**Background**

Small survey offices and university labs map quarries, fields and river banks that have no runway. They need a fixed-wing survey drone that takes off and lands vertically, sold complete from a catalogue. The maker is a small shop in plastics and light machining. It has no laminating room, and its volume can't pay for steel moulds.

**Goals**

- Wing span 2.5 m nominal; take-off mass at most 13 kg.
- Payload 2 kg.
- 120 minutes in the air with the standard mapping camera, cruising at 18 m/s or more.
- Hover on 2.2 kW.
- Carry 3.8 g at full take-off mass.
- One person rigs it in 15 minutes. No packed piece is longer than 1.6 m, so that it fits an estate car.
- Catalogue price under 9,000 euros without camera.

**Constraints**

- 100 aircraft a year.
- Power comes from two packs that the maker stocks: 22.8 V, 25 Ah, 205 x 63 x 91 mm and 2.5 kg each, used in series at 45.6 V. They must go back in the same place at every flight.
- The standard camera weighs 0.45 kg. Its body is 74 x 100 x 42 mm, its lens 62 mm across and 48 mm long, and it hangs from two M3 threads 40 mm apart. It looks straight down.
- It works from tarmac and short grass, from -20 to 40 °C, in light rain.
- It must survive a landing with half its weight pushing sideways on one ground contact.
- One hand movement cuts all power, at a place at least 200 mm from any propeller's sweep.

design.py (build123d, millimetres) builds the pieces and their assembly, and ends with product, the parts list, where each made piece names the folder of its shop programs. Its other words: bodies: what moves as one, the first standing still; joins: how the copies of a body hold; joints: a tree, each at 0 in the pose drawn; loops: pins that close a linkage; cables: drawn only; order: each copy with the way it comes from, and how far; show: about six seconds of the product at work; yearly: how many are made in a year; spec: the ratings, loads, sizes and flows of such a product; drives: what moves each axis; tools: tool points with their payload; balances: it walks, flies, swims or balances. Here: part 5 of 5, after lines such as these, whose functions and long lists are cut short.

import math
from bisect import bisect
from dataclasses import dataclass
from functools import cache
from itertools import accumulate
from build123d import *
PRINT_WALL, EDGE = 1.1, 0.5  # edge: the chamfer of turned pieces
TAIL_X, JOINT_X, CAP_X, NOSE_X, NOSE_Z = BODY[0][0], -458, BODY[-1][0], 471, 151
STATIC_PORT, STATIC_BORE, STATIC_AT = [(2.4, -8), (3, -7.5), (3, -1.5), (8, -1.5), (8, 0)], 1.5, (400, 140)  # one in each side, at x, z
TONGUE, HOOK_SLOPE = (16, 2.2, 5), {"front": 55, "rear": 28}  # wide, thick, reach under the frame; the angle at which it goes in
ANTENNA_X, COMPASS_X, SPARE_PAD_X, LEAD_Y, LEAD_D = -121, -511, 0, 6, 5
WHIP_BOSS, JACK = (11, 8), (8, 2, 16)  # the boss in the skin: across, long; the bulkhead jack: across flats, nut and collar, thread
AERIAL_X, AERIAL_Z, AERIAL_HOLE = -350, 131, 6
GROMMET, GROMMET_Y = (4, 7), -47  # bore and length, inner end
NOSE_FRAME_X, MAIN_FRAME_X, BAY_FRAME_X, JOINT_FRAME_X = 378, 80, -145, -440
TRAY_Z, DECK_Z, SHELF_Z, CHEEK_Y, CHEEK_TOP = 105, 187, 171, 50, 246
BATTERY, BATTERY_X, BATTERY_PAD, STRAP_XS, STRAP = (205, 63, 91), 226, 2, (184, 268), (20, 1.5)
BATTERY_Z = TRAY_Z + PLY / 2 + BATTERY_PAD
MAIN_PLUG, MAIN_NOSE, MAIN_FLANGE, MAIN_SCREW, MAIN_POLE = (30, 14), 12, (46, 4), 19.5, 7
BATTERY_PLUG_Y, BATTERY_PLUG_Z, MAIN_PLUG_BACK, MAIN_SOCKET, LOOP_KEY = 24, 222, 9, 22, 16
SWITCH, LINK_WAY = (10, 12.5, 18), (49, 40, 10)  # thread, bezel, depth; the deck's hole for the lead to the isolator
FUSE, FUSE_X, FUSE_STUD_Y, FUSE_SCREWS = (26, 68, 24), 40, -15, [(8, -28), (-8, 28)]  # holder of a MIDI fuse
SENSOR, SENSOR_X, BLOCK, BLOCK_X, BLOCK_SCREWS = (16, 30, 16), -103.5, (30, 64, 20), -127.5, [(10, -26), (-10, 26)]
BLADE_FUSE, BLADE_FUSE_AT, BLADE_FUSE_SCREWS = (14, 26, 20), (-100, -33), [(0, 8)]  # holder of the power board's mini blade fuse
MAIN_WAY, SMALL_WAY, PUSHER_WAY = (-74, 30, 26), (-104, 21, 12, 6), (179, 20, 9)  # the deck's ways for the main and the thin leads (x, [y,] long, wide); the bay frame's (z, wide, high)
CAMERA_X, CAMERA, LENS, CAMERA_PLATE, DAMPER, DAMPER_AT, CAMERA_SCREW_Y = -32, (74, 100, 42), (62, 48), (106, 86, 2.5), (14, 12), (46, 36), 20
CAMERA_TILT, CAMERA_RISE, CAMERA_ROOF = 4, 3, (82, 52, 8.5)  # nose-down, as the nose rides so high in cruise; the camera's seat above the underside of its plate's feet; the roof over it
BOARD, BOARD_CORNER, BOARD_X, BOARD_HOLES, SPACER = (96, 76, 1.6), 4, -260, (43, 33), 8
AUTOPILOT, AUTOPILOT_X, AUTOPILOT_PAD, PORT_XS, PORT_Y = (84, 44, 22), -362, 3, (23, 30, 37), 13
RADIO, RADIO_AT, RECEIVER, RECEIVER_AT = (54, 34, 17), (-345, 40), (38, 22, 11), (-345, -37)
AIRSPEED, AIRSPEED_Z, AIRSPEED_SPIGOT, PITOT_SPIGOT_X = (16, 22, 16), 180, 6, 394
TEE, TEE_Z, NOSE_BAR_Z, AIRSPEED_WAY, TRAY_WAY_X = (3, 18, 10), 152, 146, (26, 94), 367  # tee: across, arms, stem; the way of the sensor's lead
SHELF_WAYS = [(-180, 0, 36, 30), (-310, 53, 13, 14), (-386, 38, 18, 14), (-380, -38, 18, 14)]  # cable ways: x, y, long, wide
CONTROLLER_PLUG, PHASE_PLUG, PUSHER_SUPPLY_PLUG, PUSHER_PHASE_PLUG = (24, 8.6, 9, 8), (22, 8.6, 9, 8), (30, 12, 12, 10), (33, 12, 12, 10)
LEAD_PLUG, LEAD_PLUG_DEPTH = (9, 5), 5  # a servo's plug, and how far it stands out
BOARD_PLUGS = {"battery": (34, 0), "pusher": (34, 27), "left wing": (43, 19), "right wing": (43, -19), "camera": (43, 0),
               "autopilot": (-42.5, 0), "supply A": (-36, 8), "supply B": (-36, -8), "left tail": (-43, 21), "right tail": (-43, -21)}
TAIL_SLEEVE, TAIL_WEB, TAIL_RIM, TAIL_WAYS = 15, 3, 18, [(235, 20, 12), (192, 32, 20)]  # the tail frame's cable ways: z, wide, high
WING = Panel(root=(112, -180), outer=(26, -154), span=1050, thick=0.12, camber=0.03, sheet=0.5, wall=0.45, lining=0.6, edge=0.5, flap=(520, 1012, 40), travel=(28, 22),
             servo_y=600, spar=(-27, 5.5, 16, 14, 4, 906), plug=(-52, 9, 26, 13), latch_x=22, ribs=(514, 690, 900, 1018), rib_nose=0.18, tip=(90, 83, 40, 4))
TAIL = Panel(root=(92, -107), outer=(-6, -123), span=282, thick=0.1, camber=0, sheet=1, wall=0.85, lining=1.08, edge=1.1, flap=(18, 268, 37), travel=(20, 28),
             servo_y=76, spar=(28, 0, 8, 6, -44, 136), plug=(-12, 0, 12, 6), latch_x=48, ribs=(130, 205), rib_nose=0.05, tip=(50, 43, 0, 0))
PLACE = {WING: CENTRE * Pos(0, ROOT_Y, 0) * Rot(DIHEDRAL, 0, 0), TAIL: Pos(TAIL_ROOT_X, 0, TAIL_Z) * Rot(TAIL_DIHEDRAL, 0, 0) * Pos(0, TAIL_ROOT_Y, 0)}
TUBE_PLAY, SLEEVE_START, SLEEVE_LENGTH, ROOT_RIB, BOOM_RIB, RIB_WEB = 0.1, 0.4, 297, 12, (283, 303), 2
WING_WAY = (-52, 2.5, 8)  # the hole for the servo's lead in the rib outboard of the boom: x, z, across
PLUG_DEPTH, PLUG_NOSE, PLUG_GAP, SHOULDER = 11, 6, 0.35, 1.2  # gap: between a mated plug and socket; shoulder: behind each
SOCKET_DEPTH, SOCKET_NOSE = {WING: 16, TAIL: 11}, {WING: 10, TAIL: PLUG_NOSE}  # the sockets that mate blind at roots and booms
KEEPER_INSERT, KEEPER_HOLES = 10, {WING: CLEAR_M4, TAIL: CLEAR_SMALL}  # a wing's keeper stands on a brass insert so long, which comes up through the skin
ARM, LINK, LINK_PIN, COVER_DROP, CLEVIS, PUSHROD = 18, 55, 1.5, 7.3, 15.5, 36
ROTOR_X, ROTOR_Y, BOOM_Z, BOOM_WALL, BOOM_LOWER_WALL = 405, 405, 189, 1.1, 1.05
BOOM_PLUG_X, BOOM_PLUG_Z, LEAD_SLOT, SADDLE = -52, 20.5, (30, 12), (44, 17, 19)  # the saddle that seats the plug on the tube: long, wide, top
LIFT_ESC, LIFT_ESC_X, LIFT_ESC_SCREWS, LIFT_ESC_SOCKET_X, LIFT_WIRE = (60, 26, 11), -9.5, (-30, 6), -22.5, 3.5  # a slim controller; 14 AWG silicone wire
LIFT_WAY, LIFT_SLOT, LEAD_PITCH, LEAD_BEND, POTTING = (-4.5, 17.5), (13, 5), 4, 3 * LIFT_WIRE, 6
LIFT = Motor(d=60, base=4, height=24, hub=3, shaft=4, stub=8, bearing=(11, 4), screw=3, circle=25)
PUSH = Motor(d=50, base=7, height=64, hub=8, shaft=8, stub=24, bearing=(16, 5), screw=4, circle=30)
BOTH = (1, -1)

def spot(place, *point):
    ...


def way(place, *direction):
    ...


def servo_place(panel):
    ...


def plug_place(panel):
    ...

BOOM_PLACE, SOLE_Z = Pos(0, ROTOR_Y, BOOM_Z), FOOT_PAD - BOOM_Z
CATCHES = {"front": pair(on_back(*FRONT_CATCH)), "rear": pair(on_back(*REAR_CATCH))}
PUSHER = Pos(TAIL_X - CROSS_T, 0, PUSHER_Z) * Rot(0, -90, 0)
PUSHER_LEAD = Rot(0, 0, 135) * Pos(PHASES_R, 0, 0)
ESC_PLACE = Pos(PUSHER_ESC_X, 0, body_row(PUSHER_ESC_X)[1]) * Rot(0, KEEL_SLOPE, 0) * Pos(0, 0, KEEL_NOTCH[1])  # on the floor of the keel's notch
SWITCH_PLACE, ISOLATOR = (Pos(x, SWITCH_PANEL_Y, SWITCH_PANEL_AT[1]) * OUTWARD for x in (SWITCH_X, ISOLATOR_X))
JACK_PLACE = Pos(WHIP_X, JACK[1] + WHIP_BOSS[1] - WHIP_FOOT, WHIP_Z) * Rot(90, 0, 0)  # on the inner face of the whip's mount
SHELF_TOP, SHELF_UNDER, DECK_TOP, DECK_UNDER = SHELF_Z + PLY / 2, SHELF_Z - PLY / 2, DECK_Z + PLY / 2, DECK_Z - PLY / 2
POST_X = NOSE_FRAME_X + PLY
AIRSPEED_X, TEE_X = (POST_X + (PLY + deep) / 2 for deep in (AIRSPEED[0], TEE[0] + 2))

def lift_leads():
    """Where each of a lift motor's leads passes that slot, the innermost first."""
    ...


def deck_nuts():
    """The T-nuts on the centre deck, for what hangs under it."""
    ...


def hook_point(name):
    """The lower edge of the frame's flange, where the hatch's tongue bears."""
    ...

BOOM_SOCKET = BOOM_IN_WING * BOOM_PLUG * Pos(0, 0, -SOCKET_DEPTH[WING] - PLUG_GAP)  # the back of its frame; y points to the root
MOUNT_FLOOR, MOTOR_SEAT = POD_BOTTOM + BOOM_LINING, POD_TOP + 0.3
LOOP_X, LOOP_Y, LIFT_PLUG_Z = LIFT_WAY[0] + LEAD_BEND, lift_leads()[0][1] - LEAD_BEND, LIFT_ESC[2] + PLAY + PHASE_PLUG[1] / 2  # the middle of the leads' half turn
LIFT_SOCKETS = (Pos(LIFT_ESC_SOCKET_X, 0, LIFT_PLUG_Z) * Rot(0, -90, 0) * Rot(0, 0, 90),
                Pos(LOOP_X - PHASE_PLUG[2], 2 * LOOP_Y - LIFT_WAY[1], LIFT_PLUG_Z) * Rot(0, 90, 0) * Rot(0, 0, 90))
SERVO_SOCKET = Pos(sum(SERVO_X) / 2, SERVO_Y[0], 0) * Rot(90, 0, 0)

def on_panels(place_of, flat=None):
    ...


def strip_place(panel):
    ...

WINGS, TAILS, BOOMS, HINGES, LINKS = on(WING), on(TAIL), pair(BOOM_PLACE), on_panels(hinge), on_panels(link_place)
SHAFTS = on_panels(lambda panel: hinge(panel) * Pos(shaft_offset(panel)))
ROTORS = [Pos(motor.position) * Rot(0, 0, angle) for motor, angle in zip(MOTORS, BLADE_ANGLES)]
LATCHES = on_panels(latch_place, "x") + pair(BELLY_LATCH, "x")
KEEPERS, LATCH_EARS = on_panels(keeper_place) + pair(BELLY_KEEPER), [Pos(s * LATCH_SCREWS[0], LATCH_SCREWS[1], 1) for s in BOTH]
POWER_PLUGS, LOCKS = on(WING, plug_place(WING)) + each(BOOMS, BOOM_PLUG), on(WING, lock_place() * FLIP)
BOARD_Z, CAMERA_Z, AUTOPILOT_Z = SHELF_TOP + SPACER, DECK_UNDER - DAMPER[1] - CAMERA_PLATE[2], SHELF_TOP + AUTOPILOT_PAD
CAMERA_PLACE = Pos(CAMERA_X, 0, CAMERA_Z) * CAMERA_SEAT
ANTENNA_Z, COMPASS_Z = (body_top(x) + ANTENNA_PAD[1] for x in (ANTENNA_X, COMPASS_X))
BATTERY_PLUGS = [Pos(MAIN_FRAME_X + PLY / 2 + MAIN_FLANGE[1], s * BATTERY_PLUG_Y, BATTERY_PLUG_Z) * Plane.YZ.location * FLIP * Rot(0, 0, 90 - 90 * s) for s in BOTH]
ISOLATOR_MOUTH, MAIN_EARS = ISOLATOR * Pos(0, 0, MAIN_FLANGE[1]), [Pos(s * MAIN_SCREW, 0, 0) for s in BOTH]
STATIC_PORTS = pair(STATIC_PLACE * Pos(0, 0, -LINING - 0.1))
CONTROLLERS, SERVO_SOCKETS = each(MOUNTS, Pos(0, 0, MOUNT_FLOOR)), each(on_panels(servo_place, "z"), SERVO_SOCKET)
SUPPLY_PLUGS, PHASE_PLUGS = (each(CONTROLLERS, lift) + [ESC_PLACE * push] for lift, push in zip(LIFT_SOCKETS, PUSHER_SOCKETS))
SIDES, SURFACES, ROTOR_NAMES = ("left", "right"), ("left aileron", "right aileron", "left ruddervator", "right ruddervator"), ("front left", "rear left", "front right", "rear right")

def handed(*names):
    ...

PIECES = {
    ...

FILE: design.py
    **{name: {"bought": standard} for standard, names in {
        "TAPPING 2.2x6.5": ("Latch screw", "Servo screw", "Cover screw", "Cooling plate screw"), "TAPPING 2.2x9.5": ("Keeper screw", "Belly latch screw"),
        "TAPPING 2.9x9.5": ("Isolator screw", "Pusher controller screw"), "ISO4035 M10x0.75": ("Switch nut",), "ISO7380 M3x5": ("Board screw",),
        "ISO7380 M3x6": ("Spacer screw", "Camera plate screw", "Lift controller screw"), "ISO7380 M3x8": ("Cross mount screw", "Fuse holder screw", "Block screw", "Battery plug screw", "Camera screw"),
        "ISO7380 M3x14": ("Propeller screw",), "ISO7380 M4x8": ("Pusher motor screw",), "ISO7380 M3x10": ("Lift motor screw",), "ISO7380 M3x12": ("Wing keeper screw",),
        "INSERT M3x4": ("Hatch insert", "Firewall insert", "Lock insert"), f"INSERT M3x{KEEPER_INSERT}": ("Keeper insert",),
        "DIN137 M5": ("Spring washer",), "ISO7089 M8": ("Pusher washer",), "ISO7040 M8": ("Pusher nut",), f"ROD M2x{PUSHROD}": ("Pushrod",), "ISO4032 M2": ("Clevis nut",),
        "ISO2338 1.5x5": ("Clevis pin",), "ISO2338 4x30": ("Tail pin",)}.items() for name in names},
}


# ================================================================ the product: what moves, what is joined, and in which order
def copies(name, count, set_number=0):
    """The names of one set of so many copies."""
    return [f"{name}-{set_number * count + k + 1}" for k in range(count)]


def glue(one, *others):
    return [[one, other, "glue"] for other in others]


def plugged(unit, *plugs):
    return [[unit, one, "press"] for one in plugs]  # their sprung contacts hold them


def put(names, direction=None, travel=20):
    step = {"put": [names] if isinstance(names, str) else names}
    return {**step, "from": list(direction), "travel": travel} if direction else step


def group(name, parts, direction, travel):
    return [{"group": name, "steps": parts}, put("@" + name, direction, travel)]


FORE, AFT, ABOVE, BELOW, ASIDE = (1, 0, 0), (-1, 0, 0), (0, 0, 1), (0, 0, -1), ((0, 1, 0), (0, -1, 0))
# Wings, booms, tail panels and hatches come off by hand for transport; they fly as one body, and are listed with the frame
bodies, joints, loops, drives, joins = {"frame": []}, [], [], [], []
FLAPS = [("Aileron", 1), ("Aileron", 2), ("Ruddervator", 1), ("Ruddervator", 2)]

for k, name in enumerate(ROTOR_NAMES):
    rotor = f"{name} rotor"
    bodies[rotor] = [f"Lift motor bell-{k + 1}", ("Propeller CW-1", "Propeller CCW-1", "Propeller CCW-2", "Propeller CW-2")[k], f"Propeller plate-{k + 1}", *copies("Propeller screw", 2, k)]
    joints.append({"name": rotor, "type": "hinge", "on": "frame", "moves": rotor, "at": spot(ROTORS[k], 0, 0, LIFT.height / 2), "axis": ABOVE})
    drives.append({"joint": rotor, "by": [f"Lift motor stator-{k + 1}", f"Lift motor bell-{k + 1}"], "rated": 1.1, "peak": 1.8, "speed": 54000, "brake": False})
bodies["pusher"] = ["Pusher motor bell-1", "Pusher propeller-1", "Pusher washer-1", "Pusher nut-1"]
joints.append({"name": "pusher", "type": "hinge", "on": "frame", "moves": "pusher", "at": spot(PUSHER, 0, 0, PUSH.height / 2), "axis": AFT})
drives.append({"joint": "pusher", "by": ["Pusher motor stator-1", "Pusher motor bell-1"], "rated": 1.6, "peak": 3, "speed": 63000, "brake": False})

for k, (name, (flap_name, n), panel) in enumerate(zip(SURFACES, FLAPS, (WING, WING, TAIL, TAIL))):
    axis, travel = way(HINGES[k], 0, 1, 0), [-panel.travel[0], panel.travel[1]]
    bodies[name], bodies[f"{name} arm"] = [f"{flap_name}-{n}", f"{flap_name} core-{n}", f"{flap_name} horn-{n}"], [f"Servo arm-{k + 1}"]
    bodies[f"{name} rod"] = [f"Pushrod-{k + 1}", *copies("Clevis", 2, k), *copies("Clevis nut", 2, k), *copies("Clevis pin", 2, k)]
    joints += [{"name": f"{name} servo", "type": "hinge", "on": "frame", "moves": f"{name} arm", "at": spot(SHAFTS[k], 0, -8 * BOTH[k % 2], 0), "axis": axis, "range": travel},
               {"name": f"{name} rod", "type": "hinge", "on": f"{name} arm", "moves": f"{name} rod", "at": spot(LINKS[k], LINK, 0, 0), "axis": axis},
               {"name": name, "type": "hinge", "on": "frame", "moves": name, "at": HINGES[k].position, "axis": axis, "range": travel, "flexes": f"{flap_name} hinge-{n}"}]
    loops.append({"between": [f"{name} rod", name], "at": LINKS[k].position, "axis": axis})
    drives.append({"joint": f"{name} servo", "by": [f"Servo-{k + 1}", f"Servo arm-{k + 1}"], "rated": 0.6, "peak": 1, "speed": 500})
    joins += glue(f"{flap_name}-{n}", f"{flap_name} core-{n}", f"{flap_name} horn-{n}", f"{flap_name} hinge-{n}")
    joins += [[fork, pin, "press"] for fork, pin in zip(copies("Clevis", 2, k), copies("Clevis pin", 2, k))]  # the clevis's own pin, which its sprung arm keeps


def control_steps(k):
    """Servo, control surface and linkage of one panel; the surface slides onto the hinge tape from behind."""
    (flap_name, n), servo = FLAPS[k], on_panels(servo_place)[k]
    down, under, aft = way(servo, 0, 0, -1), way(HINGES[k], 0, 0, -1), way(on_panels(strip_place)[k], -1, 0, 0)
    joins.extend(plugged(f"Servo-{k + 1}", f"Lead plug-{k + 1}"))
    return [*group(f"{SURFACES[k]} drive", [put([f"Servo-{k + 1}", f"Servo arm-{k + 1}"]), put(f"Lead plug-{k + 1}", way(SERVO_SOCKETS[k], 0, 0, 1))], down, 25),
            put(copies("Servo screw", 2, k), down), put(f"Servo cover-{k + 1}", down, 25), put(copies("Cover screw", 4, k), down),
            *group(SURFACES[k], [put(f"{flap_name}-{n}"), put(f"{flap_name} core-{n}", way(HINGES[k], 0, 1, 0), 500), put(f"{flap_name} horn-{n}", under)], aft, 45),
            *group(f"{SURFACES[k]} pushrod", [put(f"Pushrod-{k + 1}"), *[put(f"{name}-{2 * k + end}", way(LINKS[k], (-1) ** end, 0, 0)) for name in ("Clevis nut", "Clevis") for end in (1, 2)]], under, 15),
            put(copies("Clevis pin", 2, k), way(HINGES[k], 0, 1, 0), 10)]


def keeper_names(k):
    """From the bottom up; the keeper is the last but one."""
    return [f"{name}-{k + 1}" for name in ("Keeper insert", "Wing keeper", "Wing keeper screw")] if k < 2 else [f"Keeper-{k - 1}", f"Keeper screw-{k - 1}"]


def keeper_steps(k):
    return [put(name, way(KEEPERS[k], 0, 0, 1)) for name in keeper_names(k)]


def latch_steps(k):
    joins.append([f"Latch-{k + 1}", keeper_names(k)[-2], "clamp"])  # the lever draws the loop past centre
    screws = copies("Latch screw", 2, k) if k < 4 else copies("Belly latch screw", 2, k - 4)
    return [{"put": [f"Latch-{k + 1}"], "path": [list(way(LATCHES[k], 0, 1.2, 0.1)), list(way(LATCHES[k], 0, 0, 20))]},  # screwed on once; in the field it is only hooked and shut
            put(screws, way(LATCHES[k], 0, 0, 1))]


def wing_steps(k):
    side, n, up, out = SIDES[k], k + 1, way(WINGS[k], 0, 0, 1), way(WINGS[k], 0, BOTH[k], 0)
    upper, lower, upper_core, lower_core = (f"Wing {face} {layer} {side}-1" for layer in ("skin", "core") for face in ("upper", "lower"))
    root, boom_rib, tape, frame = (f"{name} {side}-1" for name in ("Root rib", "Boom rib", "Nose tape", "Aileron servo frame"))
    ribs, web, strip = [f"{name} rib-{n}" for name in ("Aileron root", "Servo", "Outer", "Tip")], f"Aileron web-{n}", f"Aileron hinge-{n}"
    sleeves, bushes, pads = [f"Main sleeve-{n}", f"Rear sleeve-{n}"], [f"Front bush-{n}", f"Rear bush-{n}"], [f"Main joiner pad-{n}", f"Rear joiner pad-{n}"]
    joins.extend(glue(lower, upper, lower_core, root, boom_rib, tape, *ribs, frame, web) + glue(upper, upper_core, root, boom_rib, tape, *ribs, strip) + glue(web, strip))
    joins.extend(glue(root, *sleeves, f"Power plug-{n}") + glue(boom_rib, f"Wing spar-{n}", *bushes, *pads, f"Power socket frame-{n + 2}"))
    joins.extend([[root, f"Keeper insert-{n}", "press"], [f"Root fairing {side}-1", f"Lock insert-{n}", "press"]])  # knurled, and melted in
    return group(f"{side} wing", [
        put(lower), put([lower_core, tape, frame], up),
        *group(f"{side} spar", [put(f"Wing spar-{n}"), put(boom_rib, out, 640), put(pads, ASIDE[1 - k]), put(ribs[:3], out, 410), put(root, -out)], up, 60),
        put([ribs[3], web], up, 40), put(sleeves, ASIDE[1 - k], 310),
        put(f"Power plug-{n}", ASIDE[1 - k]), put([f"Power socket frame-{n + 2}", f"Power socket-{n + 2}"], BELOW),
        *group(f"{side} upper skin", [put(upper), put([upper_core, strip], -up)], up, 60), put(bushes, BELOW, 50),
        *keeper_steps(k), *control_steps(k)], ASIDE[k], 320) + latch_steps(k) + [put(f"Lock screw-{n}", way(LOCKS[k], 0, 0, 1))]


def tail_steps(k):
    side, n, up, out = SIDES[k], k + 1, way(TAILS[k], 0, 0, 1), way(TAILS[k], 0, BOTH[k], 0)
    upper, lower, root, frame = (f"{name} {side}-1" for name in ("Tail upper skin", "Tail lower skin", "Tail root rib", "Tail servo frame"))
    ribs, web, strip = [f"Tail inner rib-{n}", f"Tail outer rib-{n}"], f"Ruddervator web-{n}", f"Ruddervator hinge-{n}"
    joins.extend(glue(lower, upper, root, *ribs, frame, web) + glue(upper, root, *ribs, strip) + glue(web, strip))
    joins.extend(glue(root, f"Tail spar-{n}", f"Tail pin-{n}", f"Servo plug-{n}") + glue(f"Tail stub {side}-1", f"Servo socket frame-{n}"))
    return [put([f"Servo socket frame-{n}", f"Servo socket-{n}"], out), *group(f"{side} tail", [
        put(lower), put([root, *ribs, frame], up, 30), put(web, up), put([f"Tail spar-{n}", f"Tail pin-{n}", f"Servo plug-{n}"], -out, 150),
        put(strip, up), put(upper, up, 30), *keeper_steps(k + 2), *control_steps(k + 2)], out, 50), *latch_steps(k + 2)]


def plug_steps(k, controller):
    """A controller is plugged in outside its seat, on the leads' slack."""
    names = (f"Controller plug-{k + 1}", f"Phase plug-{k + 1}") if k < 4 else ("Pusher supply plug-1", "Pusher phase plug-1")
    joins.extend(plugged(controller, *names))
    return [put(name, way(places[k], 0, 0, 1), 14) for name, places in zip(names, (SUPPLY_PLUGS, PHASE_PLUGS))]


def boom_steps(k):
    n, ends = k + 1, (2 * k, 2 * k + 1)
    spine, spar, upper, left, right = (f"{name}-{n}" for name in ("Boom tube", "Leg spar", "Boom upper shell", *handed("Boom lower shell")))
    hangers, mounts, pins = copies("Boom hanger", 2, k), copies("Motor mount", 2, k), copies("Boom pin", 4, k)
    guard, liners = f"Slot guard-{n}", copies("Hanger liner", 2, k)
    joins.extend([liner, hanger, "glue"] for liner, hanger in zip(liners, hangers))
    joins.extend(glue(spine, spar, guard, *liners, *mounts, *pins) + glue(guard, f"Power plug-{n + 2}") + glue(f"Foot pad-{n}", left, right))
    joins.extend(glue(upper, left, right, spar, *mounts) + glue(left, right, spar, *mounts) + glue(right, spar, *mounts))
    parts = [put(spine), put(liners[0], FORE, 360), put(hangers[0], FORE, 360), put(liners[1], AFT, 270), put(hangers[1], AFT, 270), put(pins[:2], BELOW),
             put(spar, FORE, 320), put(mounts[0], FORE, 45), put(mounts[1], AFT, 45),
             put(pins[2:], ABOVE), put(guard, ABOVE, 30), put(f"Power plug-{n + 2}", ABOVE), put(left, ASIDE[0], 45), put(right, ASIDE[1], 45), put(upper, ABOVE, 45), put(f"Foot pad-{n}", BELOW)]
    for e, mount in zip(ends, mounts):
        joins.extend(glue(mount, f"Lead potting-{e + 1}"))
        parts += [put([f"Lift motor {part}-{e + 1}" for part in ("base", "stator", "bell")] + copies("Lift motor bearing", 2, e), ABOVE),
                  put(f"Motor backing plate-{e + 1}", BELOW, 40), put(copies("Lift motor screw", 4, e), BELOW, 40), {"put": [f"Lead potting-{e + 1}"], "in_place": "poured"},
                  *group(f"{ROTOR_NAMES[e]} controller", [put(f"Cooling plate-{e + 1}"), put(f"Lift controller-{e + 1}", ABOVE), put(copies("Lift controller screw", 2, e), BELOW),
                                                          *plug_steps(e, f"Lift controller-{e + 1}")], BELOW, 30), put(copies("Cooling plate screw", 2, e), BELOW)]
    return group(f"{SIDES[k]} boom", parts, BELOW, 45) + [put(copies("Spring washer", 2, k), ABOVE), put([f"Front bolt-{n}", f"Rear bolt-{n}"], ABOVE, 50)]


def hatch_steps(k):
    """The tongue slides under the frame's flange, then the hatch's rear end is let down on the seal."""
    name = ("Front", "Rear")[k]
    hook, out, cowls = hook_point(name.lower()), way(Rot(0, HOOK_SLOPE[name.lower()], 0), -10, 0, 0), copies("Vent cowl", 2) * k
    joins.extend(glue(f"{name} hatch-1", f"{name} hatch tongue-1", *cowls) + glue(f"{name} hatch frame-1", f"{name} hatch seal-1"))
    return [put(f"{name} hatch seal-1", ABOVE, 60),
            {"group": f"{name.lower()} hatch", "steps": [put(f"{name} hatch-1"), put(f"{name} hatch tongue-1", BELOW), *[put(cowl, ABOVE) for cowl in cowls]]},
            {"put": [f"@{name.lower()} hatch"], "turn": {"at": [hook.X, 0, hook.Y], "axis": [0, 1, 0], "angle": 2}, "path": [list(out), [0, 0, 90]]},
            *[put(copy, way(place, 0, 0, 1)) for copy, place in zip(copies("Hatch screw", 2, k), CATCHES[name.lower()])]]


FRAMES = ["Main frame-1", "Bay frame-1", "Nose frame-1", "Joint frame-1"]
SLEEVES, DECK_NUTS = ["Main centre sleeve-1", "Rear centre sleeve-1"], copies("Deck nut", len(deck_nuts()))
LINERS = ["Front hatch frame-1", "Rear hatch frame-1", "Spine tape-1", "Keel tape-1", "Controller seat-1"]
joins += [*glue("Centre deck-1", "Cheek-1", "Cheek-2", *FRAMES[:2], "Current sensor-1", *DECK_NUTS), *glue("Main frame-1", *copies("Frame nut", 4)),
          *glue("Sensor post-1", "Nose frame-1", "Hose tee-1", "Airspeed sensor-1"), *glue("Battery tray-1", FRAMES[0], FRAMES[2], "Battery pad-1", *copies("Battery stop", 2)),
          *glue("Avionics shelf-1", FRAMES[1], FRAMES[3], "Autopilot pad-1", "Receiver-1", "Data radio-1"),
          *glue("Autopilot pad-1", "Autopilot-1"), *glue("Fuselage left-1", "Fuselage right-1", "Switch panel-1"), *glue("Fuselage right-1", "Aerial grommet-1", "Whip mount-1"),
          *glue("Antenna pad-1", "Satellite antenna-1"), *glue("Compass pad-1", "Compass-1"), *glue("Tail cone left-1", "Tail cone right-1"),
          *glue("Tail frame-1", "Tail stub left-1", "Tail stub right-1"),
          *glue("Belly hatch-1", "Window ring-1", "Backing pad-3", "Backing pad-4"), *glue("Window ring-1", "Window glass-1"), *glue("Cross mount-1", "Lead sleeve-1"),
          *[[f"{name} hatch frame-1", insert, "press"] for k, name in enumerate(("Front", "Rear")) for insert in copies("Hatch insert", 2, k)],  # knurled, and melted in
          *[["Firewall-1", insert, "press"] for insert in copies("Firewall insert", 4)],  # likewise
          *plugged("Battery plug-1", "Battery socket-1"), *plugged("Battery plug-2", "Battery socket-2"), *plugged("Isolator socket-1", "Isolator key-1"),
          *[[strap, battery, "tie"] for strap in copies("Battery strap", 2) for battery in copies("Battery", 2)]]  # drawn tight through a buckle and closed by its hooks
for k, side in enumerate(SIDES):
    joins += glue(f"Fuselage {side}-1", *FRAMES, "Centre deck-1", "Battery tray-1", "Avionics shelf-1", "Joint ring-1", *LINERS, "Pitot socket-1",
                  "Antenna pad-1", "Spare pad-1", f"Root fairing {side}-1", f"Backing pad-{k + 1}", f"Static port-{k + 1}")
    joins += glue(f"Tail cone {side}-1", "Joint ring-1", "Firewall-1", "Tail frame-1", f"Tail stub {side}-1", "Compass pad-1", "Fin pad-1")
    joins += glue(f"Cheek-{k + 1}", *SLEEVES) + glue(f"Root fairing {side}-1", *SLEEVES, f"Power socket frame-{k + 1}")

# Ribs are set in the lower skin's forming tool, which serves as the jig. The leads are laid before a shell is closed.
# The sleeves of the fuselage and of every wing cure on one master jig, two ground mandrels held parallel at the joiners' pitch within 0.03; so any wing fits any fuselage.
# Of the electrics only leads and T-nuts are closed in: block, fuses, current sensor and dampers go in by the belly hatch, battery plugs and airspeed sensor by the front hatch.
# Fuselage, wings, tail panels and booms are filled, sanded and painted once their shells are bonded, so that no bond line shows.
order = [
    put("Centre deck-1"), put(DECK_NUTS, ABOVE), put(copies("Cheek", 2), ABOVE), *group("main frame", [put("Main frame-1"), put(copies("Frame nut", 4), AFT)], FORE, 20),
    put("Bay frame-1", AFT), put("Battery tray-1", FORE), put("Nose frame-1", FORE),
    put("Avionics shelf-1", AFT), put("Joint frame-1", AFT), put(SLEEVES, ASIDE[0], 240),
    put(["Battery pad-1", *copies("Battery stop", 2), "Autopilot pad-1", *copies("Board spacer", 4)], ABOVE), put(copies("Spacer screw", 4), BELOW),
    *group("left side", [put("Fuselage left-1"), put(["Backing pad-1", "Static port-1", "Switch panel-1", *LINERS], ASIDE[1], 100), put(["Safety switch-1", "Isolator socket-1"], ASIDE[0], 30),
                         put("Switch nut-1", ASIDE[1]), put(copies("Isolator screw", 2), ASIDE[0])], ASIDE[0], 200),
    *group("tail cone", [put("Tail cone left-1"), put(["Joint ring-1", "Tail frame-1", "Firewall-1"], ASIDE[1], 60), put("Tail cone right-1", ASIDE[1], 60),
                         *[put(f"Tail stub {side}-1", way(TAILS[k], 0, BOTH[k], 0), 45) for k, side in enumerate(SIDES)]], ASIDE[1], 70),
    *group("right side", [put("Fuselage right-1"), put(["Backing pad-2", "Static port-2", "Whip mount-1"], ASIDE[0]), put("Whip jack-1", ASIDE[0], 30), put("Jack nut-1", ASIDE[1])], ASIDE[1], 130),
    *[put(insert, way(place, 0, 0, 1)) for insert, place in zip(copies("Hatch insert", 4), CATCHES["front"] + CATCHES["rear"])],
    {"put": ["Data radio-1"], "path": [[0, 0, 5], [0, -12, 0], [0, 0, 100]]}, put("Receiver-1", ABOVE, 100), {"put": ["Autopilot-1"], "path": [[8, 0, 1], [0, 0, 100]]},
    put("Power board-1", ABOVE, 100), put(copies("Board screw", 4), ABOVE, 100),
    *group("sensor post", [put("Sensor post-1"), put(["Hose tee-1", "Airspeed sensor-1"], FORE)], ABOVE, 100),
    {"put": copies("Battery plug", 2), "path": [[90, 0, 0], [0, 0, 70]]}, put(copies("Battery plug screw", 4), FORE),
    put("Pitot socket-1", FORE, 30), put(["Antenna pad-1", "Compass pad-1", "Spare pad-1"], ABOVE), put("Satellite antenna-1", ABOVE), put(["Whip-1", "Aerial grommet-1"], ASIDE[1]),
    *[step for k, side in enumerate(SIDES) for step in (put(f"Root fairing {side}-1", ASIDE[k], 70), put([f"Power socket frame-{k + 1}", f"Power socket-{k + 1}"], ASIDE[k]),
                                                             put(f"Lock insert-{k + 1}", way(LOCKS[k], 0, 0, 1)))],
    put(copies("Firewall insert", 4), AFT), put("Fin pad-1", BELOW), put("Compass-1", ABOVE),
    *group("pusher drive", [put(["Pusher motor base-1", "Pusher motor stator-1", "Pusher motor bell-1", *copies("Pusher motor bearing", 2)]), put("Cross mount-1", FORE),
                            put(["Lead sleeve-1", *copies("Pusher motor screw", 4)], FORE)], AFT, 20), put(copies("Cross mount screw", 4), AFT, 70),
    *group("pusher controller", [put("Pusher controller-1"), *plug_steps(4, "Pusher controller-1")], way(ESC_PLACE, 0, 0, -1), 40), put(copies("Pusher controller screw", 4), way(ESC_PLACE, 0, 0, -1)),
    put(["Distribution block-1", "Current sensor-1", "Main fuse-1", "Avionics fuse-1", *copies("Damper", 4)], BELOW, 130), put(copies("Block screw", 2) + copies("Fuse holder screw", 3), BELOW, 130),
    *tail_steps(0), *tail_steps(1), put(["Main joiner-1", "Rear joiner-1"], ASIDE[0], 540), *wing_steps(0), *wing_steps(1), *boom_steps(0), *boom_steps(1),
    *group("camera", [put("Camera-1"), put("Camera plate-1", way(CAMERA_PLACE, 0, 0, 1)), put(copies("Camera screw", 2), way(CAMERA_PLACE, 0, 0, 1))], BELOW, 130), put(copies("Camera plate screw", 4), BELOW, 110),
    *group("belly hatch", [put("Belly hatch-1"), put("Window ring-1", ABOVE), put("Window glass-1", ABOVE), put("Backing pad-3", ASIDE[1]), put("Backing pad-4", ASIDE[0]),
                           *keeper_steps(4), *keeper_steps(5)], BELOW, 90), *latch_steps(4), *latch_steps(5),
    *[{"put": [pack], "path": [[0, 0, 16], [32, 0, 0], [0, 0, 150]]} for pack in copies("Battery", 2)],
    {"put": copies("Battery strap", 2), "in_place": "threaded"},  # they go through the tray before the body is closed, and are only drawn tight here
    {"put": copies("Battery socket", 2), "path": [[90, 0, 0], [0, 0, 70]]}, *hatch_steps(0), *hatch_steps(1),
    put([*copies("Propeller CW", 2), *copies("Propeller CCW", 2)], ABOVE), put(copies("Propeller plate", 4), ABOVE), put(copies("Propeller screw", 8), ABOVE),
    put("Pusher propeller-1", AFT, 30), put("Pusher washer-1", AFT), put("Pusher nut-1", AFT), put("Isolator key-1", ASIDE[0])]


def lead(d, finish, points, start=None, end=None, place=Pos(), side=1, headings=None):
    """A cable through points of a place; it leaves along start and arrives along end. headings: its way at other points, by their number."""
    points = [Vector(p) for p in points]
    chords = [(b - a).normalized() for a, b in zip(points, points[1:])]
    ways = [Vector(start) if start else chords[0], *(a + b for a, b in zip(chords, chords[1:])), Vector(end) if end else chords[-1]]
    for k, heading in (headings or {}).items():
        ways[k] = Vector(heading)
    sided = lambda v: [round(v.X, 2), round(side * v.Y, 2), round(v.Z, 2)]
    return {"d": d, "finish": f"{finish} rubber", "through": [["frame", sided(spot(place, *p)), sided(way(place, *w.normalized()))] for p, w in zip(points, ways)]}


def cores(d, pitch, finishes, points, *ends, **more):
    """Leads side by side, the first on the left."""
    points = [Vector(p) for p in points]
    runs = [points[min(k + 1, len(points) - 1)] - points[max(k - 1, 0)] for k in range(len(points))]
    left = [Vector(-run.Y, run.X or 1e-6).normalized() for run in runs]
    return [lead(d, finish, [p + a * pitch * ((len(finishes) - 1) / 2 - k) for p, a in zip(points, left)], *ends, **more) for k, finish in enumerate(finishes)]


def twin(d, apart, *way_there, **more):
    return cores(d, 2 * apart, ("red", "black"), *way_there, **more)


def servo_lead(*way_there, **more):
    return cores(1.3, 1.3, ("brown", "red", "orange"), *way_there, **more)

def at_board(name):
    x, y = BOARD_PLUGS[name]
    return BOARD_X + x, y, BOARD_Z + BOARD[2]


def at_port(row, side):
    """One of the sockets in the autopilot's top: rows 0 to 2 lie ahead of its middle, row -1 behind."""
    return AUTOPILOT_X + (PORT_XS[row] if row >= 0 else -PORT_XS[0]), side * PORT_Y, AUTOPILOT_Z + 10


def to_port(d, finish, points, row, side, start, **more):
    """A lead that ends in the autopilot, coming down from above."""
    return lead(d, finish, [*points, at_port(row, side)], start, BELOW, **more)


# Rails: 45.6 V from two packs in series: 50 A in hover, 7 A in cruise, and for seconds 268 A with all five motors at their peak torque (4 x 49 A and 72 A).
#   Each pack carries the shrouded socket; plus is the inner contact. The left pack's minus reaches the right pack's plus through the isolator key and the 200 A fuse.
#   6 AWG runs to the studs of the distribution block, where each heavy lead ends in a ring lug, torqued through the belly hatch.
#   The plus lead alone passes through the 300 A current sensor, which is slid onto it before its lug is crimped.
#   The power board takes 2.1 A at most, by 18 AWG behind a 7.5 A fuse beside the block; plus is the inlet's right-hand pin.
#   Five converters, each behind a 2 A fuse and a 58 V cut-off of its own: 5 V 3 A twice (the autopilot's two inputs; it feeds sensors and radios),
#   7.4 V 3 A twice (the two servos of each side), 12 V 1 A (camera). Each 5 V lead also brings the packs' voltage, divided by 18.
#   The 5 V plugs are of another family than the servos', so that no swap brings 7.4 V to the autopilot.
# Lift motors: a 60 A controller in each pod; 25 A a side in hover and 98 A at most, by 10 AWG through root and boom plugs of 60 A, 120 A peak,
#   then 14 AWG and plugs of 30 A, 60 A peak to each controller and motor, and a signal lead.
# Pusher: 10 AWG to the 115 A controller in the keel, three phases of 12 AWG through the tail cone; plugs of 45 A, 90 A peak. No encoders, no brakes.
# Servos: 22 AWG from the board through the root plugs; minus is the inner pin of both tail headers. Leads pass slots and tubes with bare contacts, which then snap into their plugs.
# The autopilot sends its pulses through the power board. Current sensor, airspeed sensor, antenna, compass, data radio, receiver and safety switch each have a lead to it.
# Stop: the safety switch or the radio's kill command ends the pulses to all five controllers; pulling the isolator key beside that switch cuts all power.
PLUG_REAR, SOCKET_REAR = (spot(BATTERY_PLUGS[0], 0, 0, z).X for z in (MAIN_PLUG_BACK, -MAIN_SOCKET))
LEAD_Z, ISOLATOR_REAR, SPIGOT_Z = DECK_UNDER - SENSOR[2] / 2, spot(ISOLATOR_MOUTH, 0, 0, -MAIN_SOCKET), AIRSPEED_Z - AIRSPEED_SPIGOT
BLOCK_FRONT, BLOCK_REAR = (BLOCK_X + s * BLOCK[0] / 2 for s in BOTH)
SOCKET_BACK = {panel: EDGE - SOCKET_DEPTH[panel] - PLUG_GAP for panel in (WING, TAIL)}
ROOT_SOCKET = spot(PLACE[WING] * plug_place(WING), 0, 0, SOCKET_BACK[WING])
SERVO_WAY = [(WING.plug[0], PLUG_DEPTH, 12), *[(WING.plug[0], y, 13) for y in (BOOM_RIB[0] - 12, BOOM_RIB[1], BOOM_RIB[1] + 12)],
             *[(WING_WAY[0], y, WING_WAY[1]) for y in (WING.ribs[0] - 60, WING.ribs[0])]]
PACK_WAY = [(SOCKET_REAR, BATTERY_PLUG_Z), *[(BATTERY_X + x, BATTERY_PLUG_Z - drop) for x, drop in ((-15, 0), (7, 0), (23, 6.5))], (BATTERY_X + 30, BATTERY_Z + BATTERY[2])]
TO_ROOT = [(-78, 25, 203), (-60, 33, 206), (-52, 52, 211), (-52, 78, 224), ROOT_SOCKET]
TO_PUSHER = [(-156, 0, PUSHER_WAY[0]), (SHELF_WAYS[0][0], 0, SHELF_Z), (-212, 0, 156), (-271, 0, 152), spot(SUPPLY_PLUGS[4], 0, 0, PUSHER_SUPPLY_PLUG[2])]
TO_BOARD = [(SMALL_WAY[0], DECK_TOP + 4), (SMALL_WAY[0] - 10, DECK_TOP + 14), (-170, 210)]
UNDER_SHELF = [(BAY_FRAME_X, 50, 148), (-280, 52, 152), (*SHELF_WAYS[1][:2], SHELF_Z), (-318, 46, 198)]
cables = [
    *[lead(8, finish, [(PLUG_REAR, side * BATTERY_PLUG_Y - MAIN_POLE, BATTERY_PLUG_Z), *over_deck, (-56, side * MAIN_POLE, 194), (-76, side * MAIN_POLE, 186),
                       *[(x, side * MAIN_POLE, LEAD_Z) for x in (SENSOR_X + SENSOR[0] / 2, BLOCK_FRONT)]], AFT, AFT, headings={3: AFT, 4: (-1, 0, -1), 5: AFT})
      for finish, side, over_deck in (("red", 1, [(30, 14, 211), (-15, 9, 198)]), ("black", -1, [(30, -27, 211), (-15, -12, 198)]))],
    lead(8, "black", [(PLUG_REAR, BATTERY_PLUG_Y + MAIN_POLE, BATTERY_PLUG_Z), (*LINK_WAY[:2], DECK_TOP + 2), ISOLATOR_REAR + Vector(MAIN_POLE, 0, 0)], AFT, ASIDE[0], headings={1: BELOW}),
    lead(8, "red", [ISOLATOR_REAR - Vector(MAIN_POLE, 0, 0), (FUSE_X - 2, FUSE[1] / 2, DECK_UNDER - 16)], ASIDE[1], ASIDE[1]),
    lead(8, "red", [(FUSE_X, FUSE_STUD_Y, DECK_UNDER), (PLUG_REAR, MAIN_POLE - BATTERY_PLUG_Y, BATTERY_PLUG_Z)], ABOVE, FORE),
    lead(2, "red", [(BLOCK_FRONT, -25, LEAD_Z), (BLADE_FUSE_AT[0] - BLADE_FUSE[0] / 2, -25, LEAD_Z)]),
    *[lead(2, finish, [*first, *[(x, y, z) for x, z in TO_BOARD], (-212, pole, 208), Vector(at_board("battery")) + Vector(0, pole, 0)], start, BELOW, headings={len(first): ABOVE})
      for finish, y, pole, first, start in (("red", -24, -2.5, [(SMALL_WAY[0], -24, DECK_UNDER)], ABOVE), ("black", -17.5, 2.5, [(BLOCK_FRONT, -17.5, LEAD_Z)], FORE))],
    *cores(5, 8, ("black", "red"), [(BLOCK_REAR, 0, PUSHER_WAY[0]), *TO_PUSHER], AFT, way(ESC_PLACE, 0, 0, -1)),
    lead(2, "white", [at_board("pusher"), (-214, 22, 203), (-194, 13, 196), (-186, 10, SHELF_Z), (-208, 8, 161), *TO_PUSHER[-2:]], ABOVE, way(ESC_PLACE, 0, 0, -1)),
    *[lead(4, "black", [*[spot(PHASE_PLUGS[4], 10 * k, y, PUSHER_PHASE_PLUG[2] + z) for y, z in ((0, 0), (13, 13))], (-400, 7 * k, 160), (JOINT_FRAME_X, 4 * k, 156), (-600, 4 * k, 184),
                        (-672, 4 * k, TAIL_WAYS[1][0]), *[spot(PUSHER * PUSHER_LEAD, 0, -4.2 * k, z) for z in (-50, PUSH.base)]], way(ESC_PLACE, 0, 0, 1), AFT, headings={1: way(ESC_PLACE, -1, 0, 0)})
      for k in (-1, 0, 1)],
    to_port(4, "grey", [at_board("autopilot"), (-314, 0, 197)], 2, 0, ABOVE),
    *[to_port(2.4, "red", [at_board(name), (-310, side * 10, 206)], 2, side, ABOVE) for name, side in (("supply A", 1), ("supply B", -1))],
    to_port(2, "grey", [(SMALL_WAY[0], SMALL_WAY[1] + 1, DECK_UNDER), (-122, 14, 214), (-200, 0, 222), (-310, -3, 218)], 1, 0, ABOVE),
    to_port(3, "black", [(ANTENNA_X, LEAD_Y, ANTENNA_Z), (ANTENNA_X - 1, LEAD_Y, 262), (-145, 8, 243), (-310, 3, 224)], 0, 0, BELOW),
    to_port(3, "black", [(COMPASS_X, LEAD_Y, COMPASS_Z), (COMPASS_X + 1, LEAD_Y, 245), (-485, 6, 228), (-410, 10, 218)], -1, 1, BELOW),
    to_port(2, "grey", [spot(SWITCH_PLACE, 0, 0, -SWITCH[2]), (-14, 60, 163), (-90, 58, 158), *[Vector(p) + Vector(0, 2, 0) for p in UNDER_SHELF], (-329, 24, 204)], 1, 1, ASIDE[1]),
    to_port(2, "grey", [(AIRSPEED_X, AIRSPEED[1] / 2, AIRSPEED_Z + 8), (POST_X, AIRSPEED_WAY[0], AIRSPEED_Z + 4), *[(TRAY_WAY_X, AIRSPEED_WAY[0], z) for z in (165, TRAY_Z)],
                        (TRAY_WAY_X - 9, AIRSPEED_WAY[0], TRAY_Z - 9), (130, *AIRSPEED_WAY), (MAIN_FRAME_X, *AIRSPEED_WAY), (30, 58, 108), (-90, 62, 130), *UNDER_SHELF, (-335, 24, 203)],
            0, 1, ASIDE[0], headings={2: BELOW, 3: BELOW, 4: AFT}),
    to_port(2, "grey", [(RECEIVER_AT[0] + 10, RECEIVER_AT[1], SHELF_TOP + RECEIVER[2]), (-333, -25, 199)], 1, -1, ABOVE),
    to_port(2, "grey", [(RADIO_AT[0] - 18, RADIO_AT[1] - 6, SHELF_TOP + RADIO[2]), (-374, 18, 208)], -1, 0, ABOVE),
    lead(2, "black", [(RADIO_AT[0] - RADIO[0] / 2, SHELF_WAYS[2][1], 182), (*SHELF_WAYS[2][:2], SHELF_Z + 1), (-386, 24, 165), (-376, -20, 165), spot(JACK_PLACE, 0, 0, -JACK[1] - 6)], AFT, ASIDE[1]),
    lead(3, "grey", [at_board("camera"), (-200, -8, 216), (BAY_FRAME_X, -18, 222), (-85, -20, 214), (-62, -21, 203), spot(CAMERA_PLACE, -20, -32, 0)], ABOVE, way(CAMERA_PLACE, 0, 0, -1)),
    lead(6, "clear", [(NOSE_X - 16, 0, NOSE_Z), (PITOT_SPIGOT_X + 22, 0, NOSE_Z + 2), (PITOT_SPIGOT_X, 0, SPIGOT_Z)], AFT, ABOVE, headings={1: (-1, 0, 0.08)}),
    lead(4, "clear", [(TEE_X, 0, TEE_Z + TEE[2]), (TEE_X, 0, SPIGOT_Z)]),
    *[lead(4, "clear", [spot(port, 0, 0, STATIC_PORT[0][1]), (TEE_X, side * TEE[1] / 2, TEE_Z)], way(port, 0, 0, -1), (0, -side, 0)) for port, side in zip(STATIC_PORTS, BOTH)]]
for k, outside in ((1, [(AERIAL_X + 1, -54, AERIAL_Z), (AERIAL_X, -60, AERIAL_Z - 1.5), (-356, -76, 108), (-364, -93, 76), (-365, -135, 66)]),
                   (-1, [(AERIAL_X - 1, -54, AERIAL_Z - 0.5), (AERIAL_X - 2, -60, AERIAL_Z - 6), (-353, -64, 100), (-356, -66, 66), (-358, -82, 52)])):  # the receiver's two aerials, each with a straight sleeve on its end
    tip = Vector(outside[-1]) - Vector(outside[-2])
    cables += [lead(1.8, "#6b5a48", [(RECEIVER_AT[0] - RECEIVER[0] / 2, RECEIVER_AT[1] + k, 180), (SHELF_WAYS[3][0], RECEIVER_AT[1] + k, SHELF_Z - 1), (-368, k - 31, 146),
                                     (AERIAL_X + k - 1, -37, AERIAL_Z + 1), (AERIAL_X + k, GROMMET_Y, AERIAL_Z), *outside], AFT, headings={-2: tip}),
               lead(3.5, "#6b5a48", outside[-2:])]
for side in BOTH:
    cables += [
        *cores(6.5, 2 * MAIN_POLE, ("black", "red"), [(x, BATTERY_PLUG_Y, z) for x, z in PACK_WAY], FORE, BELOW, side=side),
        *[lead(5, finish, [(BLOCK_X - out, BLOCK[1] / 2, LEAD_Z), (BLOCK_X - out, 44, LEAD_Z), (-104, 68 + out, 185), (-76, 64 + out, 208), ROOT_SOCKET - Vector(out, 10, 1), ROOT_SOCKET - Vector(out, 0, 0)],
               ASIDE[0], ASIDE[0], side=side, headings={1: ASIDE[0], 2: (1, 0, 0.6), 3: (1, 0, 0.9), 4: (0, 1, 0.2)}) for finish, out in (("red", 4), ("black", -4))],
        lead(3, "white", [at_board("left wing"), (-202, 22, 208), (-145, 25, 216), (-105, 25, 213), *TO_ROOT], ABOVE, ASIDE[0], side=side),
        *servo_lead([at_board("left tail"), (-314, 26, 208), (-360, 28, 214), (JOINT_FRAME_X, 18, 212), (-600, 6, 230), (-672, 3, TAIL_WAYS[0][0]), (-702, 5, 224),
                     *[spot(PLACE[TAIL] * plug_place(TAIL), 0, 0, z) for z in (-26, SOCKET_BACK[TAIL])]], ABOVE, way(PLACE[TAIL], 0, 1, 0), side=side),
        *servo_lead([(TAIL.plug[0], PLUG_DEPTH, 0), spot(servo_place(TAIL) * SERVO_SOCKET, 0, 0, LEAD_PLUG_DEPTH)], place=PLACE[TAIL], side=side)]
    in_wing = dict(place=PLACE[WING], side=side)
    along = [(WING.plug[0], PLUG_DEPTH, 8), (WING.plug[0] + 3, BOOM_RIB[0] / 2, 4), *[spot(BOOM_SOCKET, 0, y, 3.3) for y in (40, WING.plug[3] / 2)]]
    cables += [*twin(5, 4, along, ASIDE[0], ASIDE[0], **in_wing), lead(2.4, "white", along, ASIDE[0], ASIDE[0], **in_wing),
               *servo_lead([*SERVO_WAY, spot(servo_place(WING) * SERVO_SOCKET, 0, 0, LEAD_PLUG_DEPTH)], None, ASIDE[0], **in_wing)]
    for end in BOTH:
        outward = (end, 0, 0)
        in_boom = dict(place=BOOM_PLACE, side=side, headings={1: outward})
        plug_x, _, plug_z = spot(Pos(ROTOR_X, 0, MOUNT_FLOOR) * LIFT_SOCKETS[0], 0, 0, CONTROLLER_PLUG[2])
        down_tube = [(BOOM_PLUG_X + end * 3, 0, BOOM_PLUG_Z - PLUG_DEPTH), (BOOM_PLUG_X + end * 15, 0, -2.5), (BOOM_PLUG_X + end * 50, 0, -2.5), (end * 330, 0, 0), (end * plug_x, 0, plug_z)]
        cables += [*twin(LIFT_WIRE, 2.7, down_tube, BELOW, outward, **in_boom), lead(1.6, "white", down_tube, BELOW, outward, **in_boom)]
for pod in CONTROLLERS:
    for x, y in lift_leads():
        radius = y - LOOP_Y
        half_turn = [(LOOP_X, y, LIFT_PLUG_Z), (LOOP_X + radius, LOOP_Y, LIFT_PLUG_Z), (LOOP_X, LOOP_Y - radius, LIFT_PLUG_Z)]
        cables.append(lead(LIFT_WIRE, "black", [(x, y, MOTOR_SEAT + LIFT.base - MOUNT_FLOOR), (x, y, LIFT_PLUG_Z + LEAD_BEND), *half_turn], BELOW, AFT, pod, headings={1: BELOW, 2: FORE, 3: ASIDE[1]}))


def flight(turns, pushed, roll, pitch):
    return {**{f"{name} rotor": sense * 360 * turns for name, sense in zip(ROTOR_NAMES, (-1, 1, 1, -1))}, "pusher": 360 * pushed,
            **{f"{name} servo": angle for name, angle in zip(SURFACES, (*roll, *pitch))}}


product = {
    "name": "VTOL fixed-wing survey drone",
    "yearly": 100,
    "pieces": PIECES,
    "bodies": bodies,
    "joints": joints,
    "loops": loops,
    "drives": drives,
    "joins": joins,
    "cables": cables,
    "order": order,
    "tools": [{"on": "Camera plate-1", "at": [CAMERA_X, 0, CAMERA_Z + CAMERA_RISE], "payload_kg": 2}],
    "balances": True,
    "show": [{"move": flight(4, 0, (0, 0), (0, 0)), "seconds": 1.5, "steady": True}, {"move": flight(7, 3, (0, 0), (12, 12)), "seconds": 1.2, "steady": True},
             {"move": flight(8, 6, (22, -28), (28, 28)), "seconds": 1.1, "steady": True}, {"move": flight(8, 9, (-28, 22), (-20, -20)), "seconds": 1.3, "steady": True},
             {"move": flight(10, 11, (0, 0), (0, 0)), "seconds": 1, "steady": True}],
    # Loads: full thrust of each drive; at 3.8 g, the payload, the packs and the lift of each wing and tail panel
    "spec": {"grams": 11600, "size": [None, 2500, None], "volts": 45.6, "watts": 2200,
             "loads": [*[{"on": base, "newtons": 64, "way": ABOVE} for base in copies("Lift motor base", 4)], {"on": "Pusher motor base-1", "newtons": 74, "way": FORE},
                       {"on": "Camera plate-1", "newtons": 75, "way": BELOW}, {"on": "Battery tray-1", "newtons": 186, "way": BELOW},
                       *[{"on": spar, "newtons": 240, "way": ABOVE} for spar in copies("Wing spar", 2)],
                       *[{"on": f"Tail inner rib-{k + 1}", "newtons": 25, "way": way(TAILS[k], 0, 0, 1)} for k in (0, 1)]]},
}
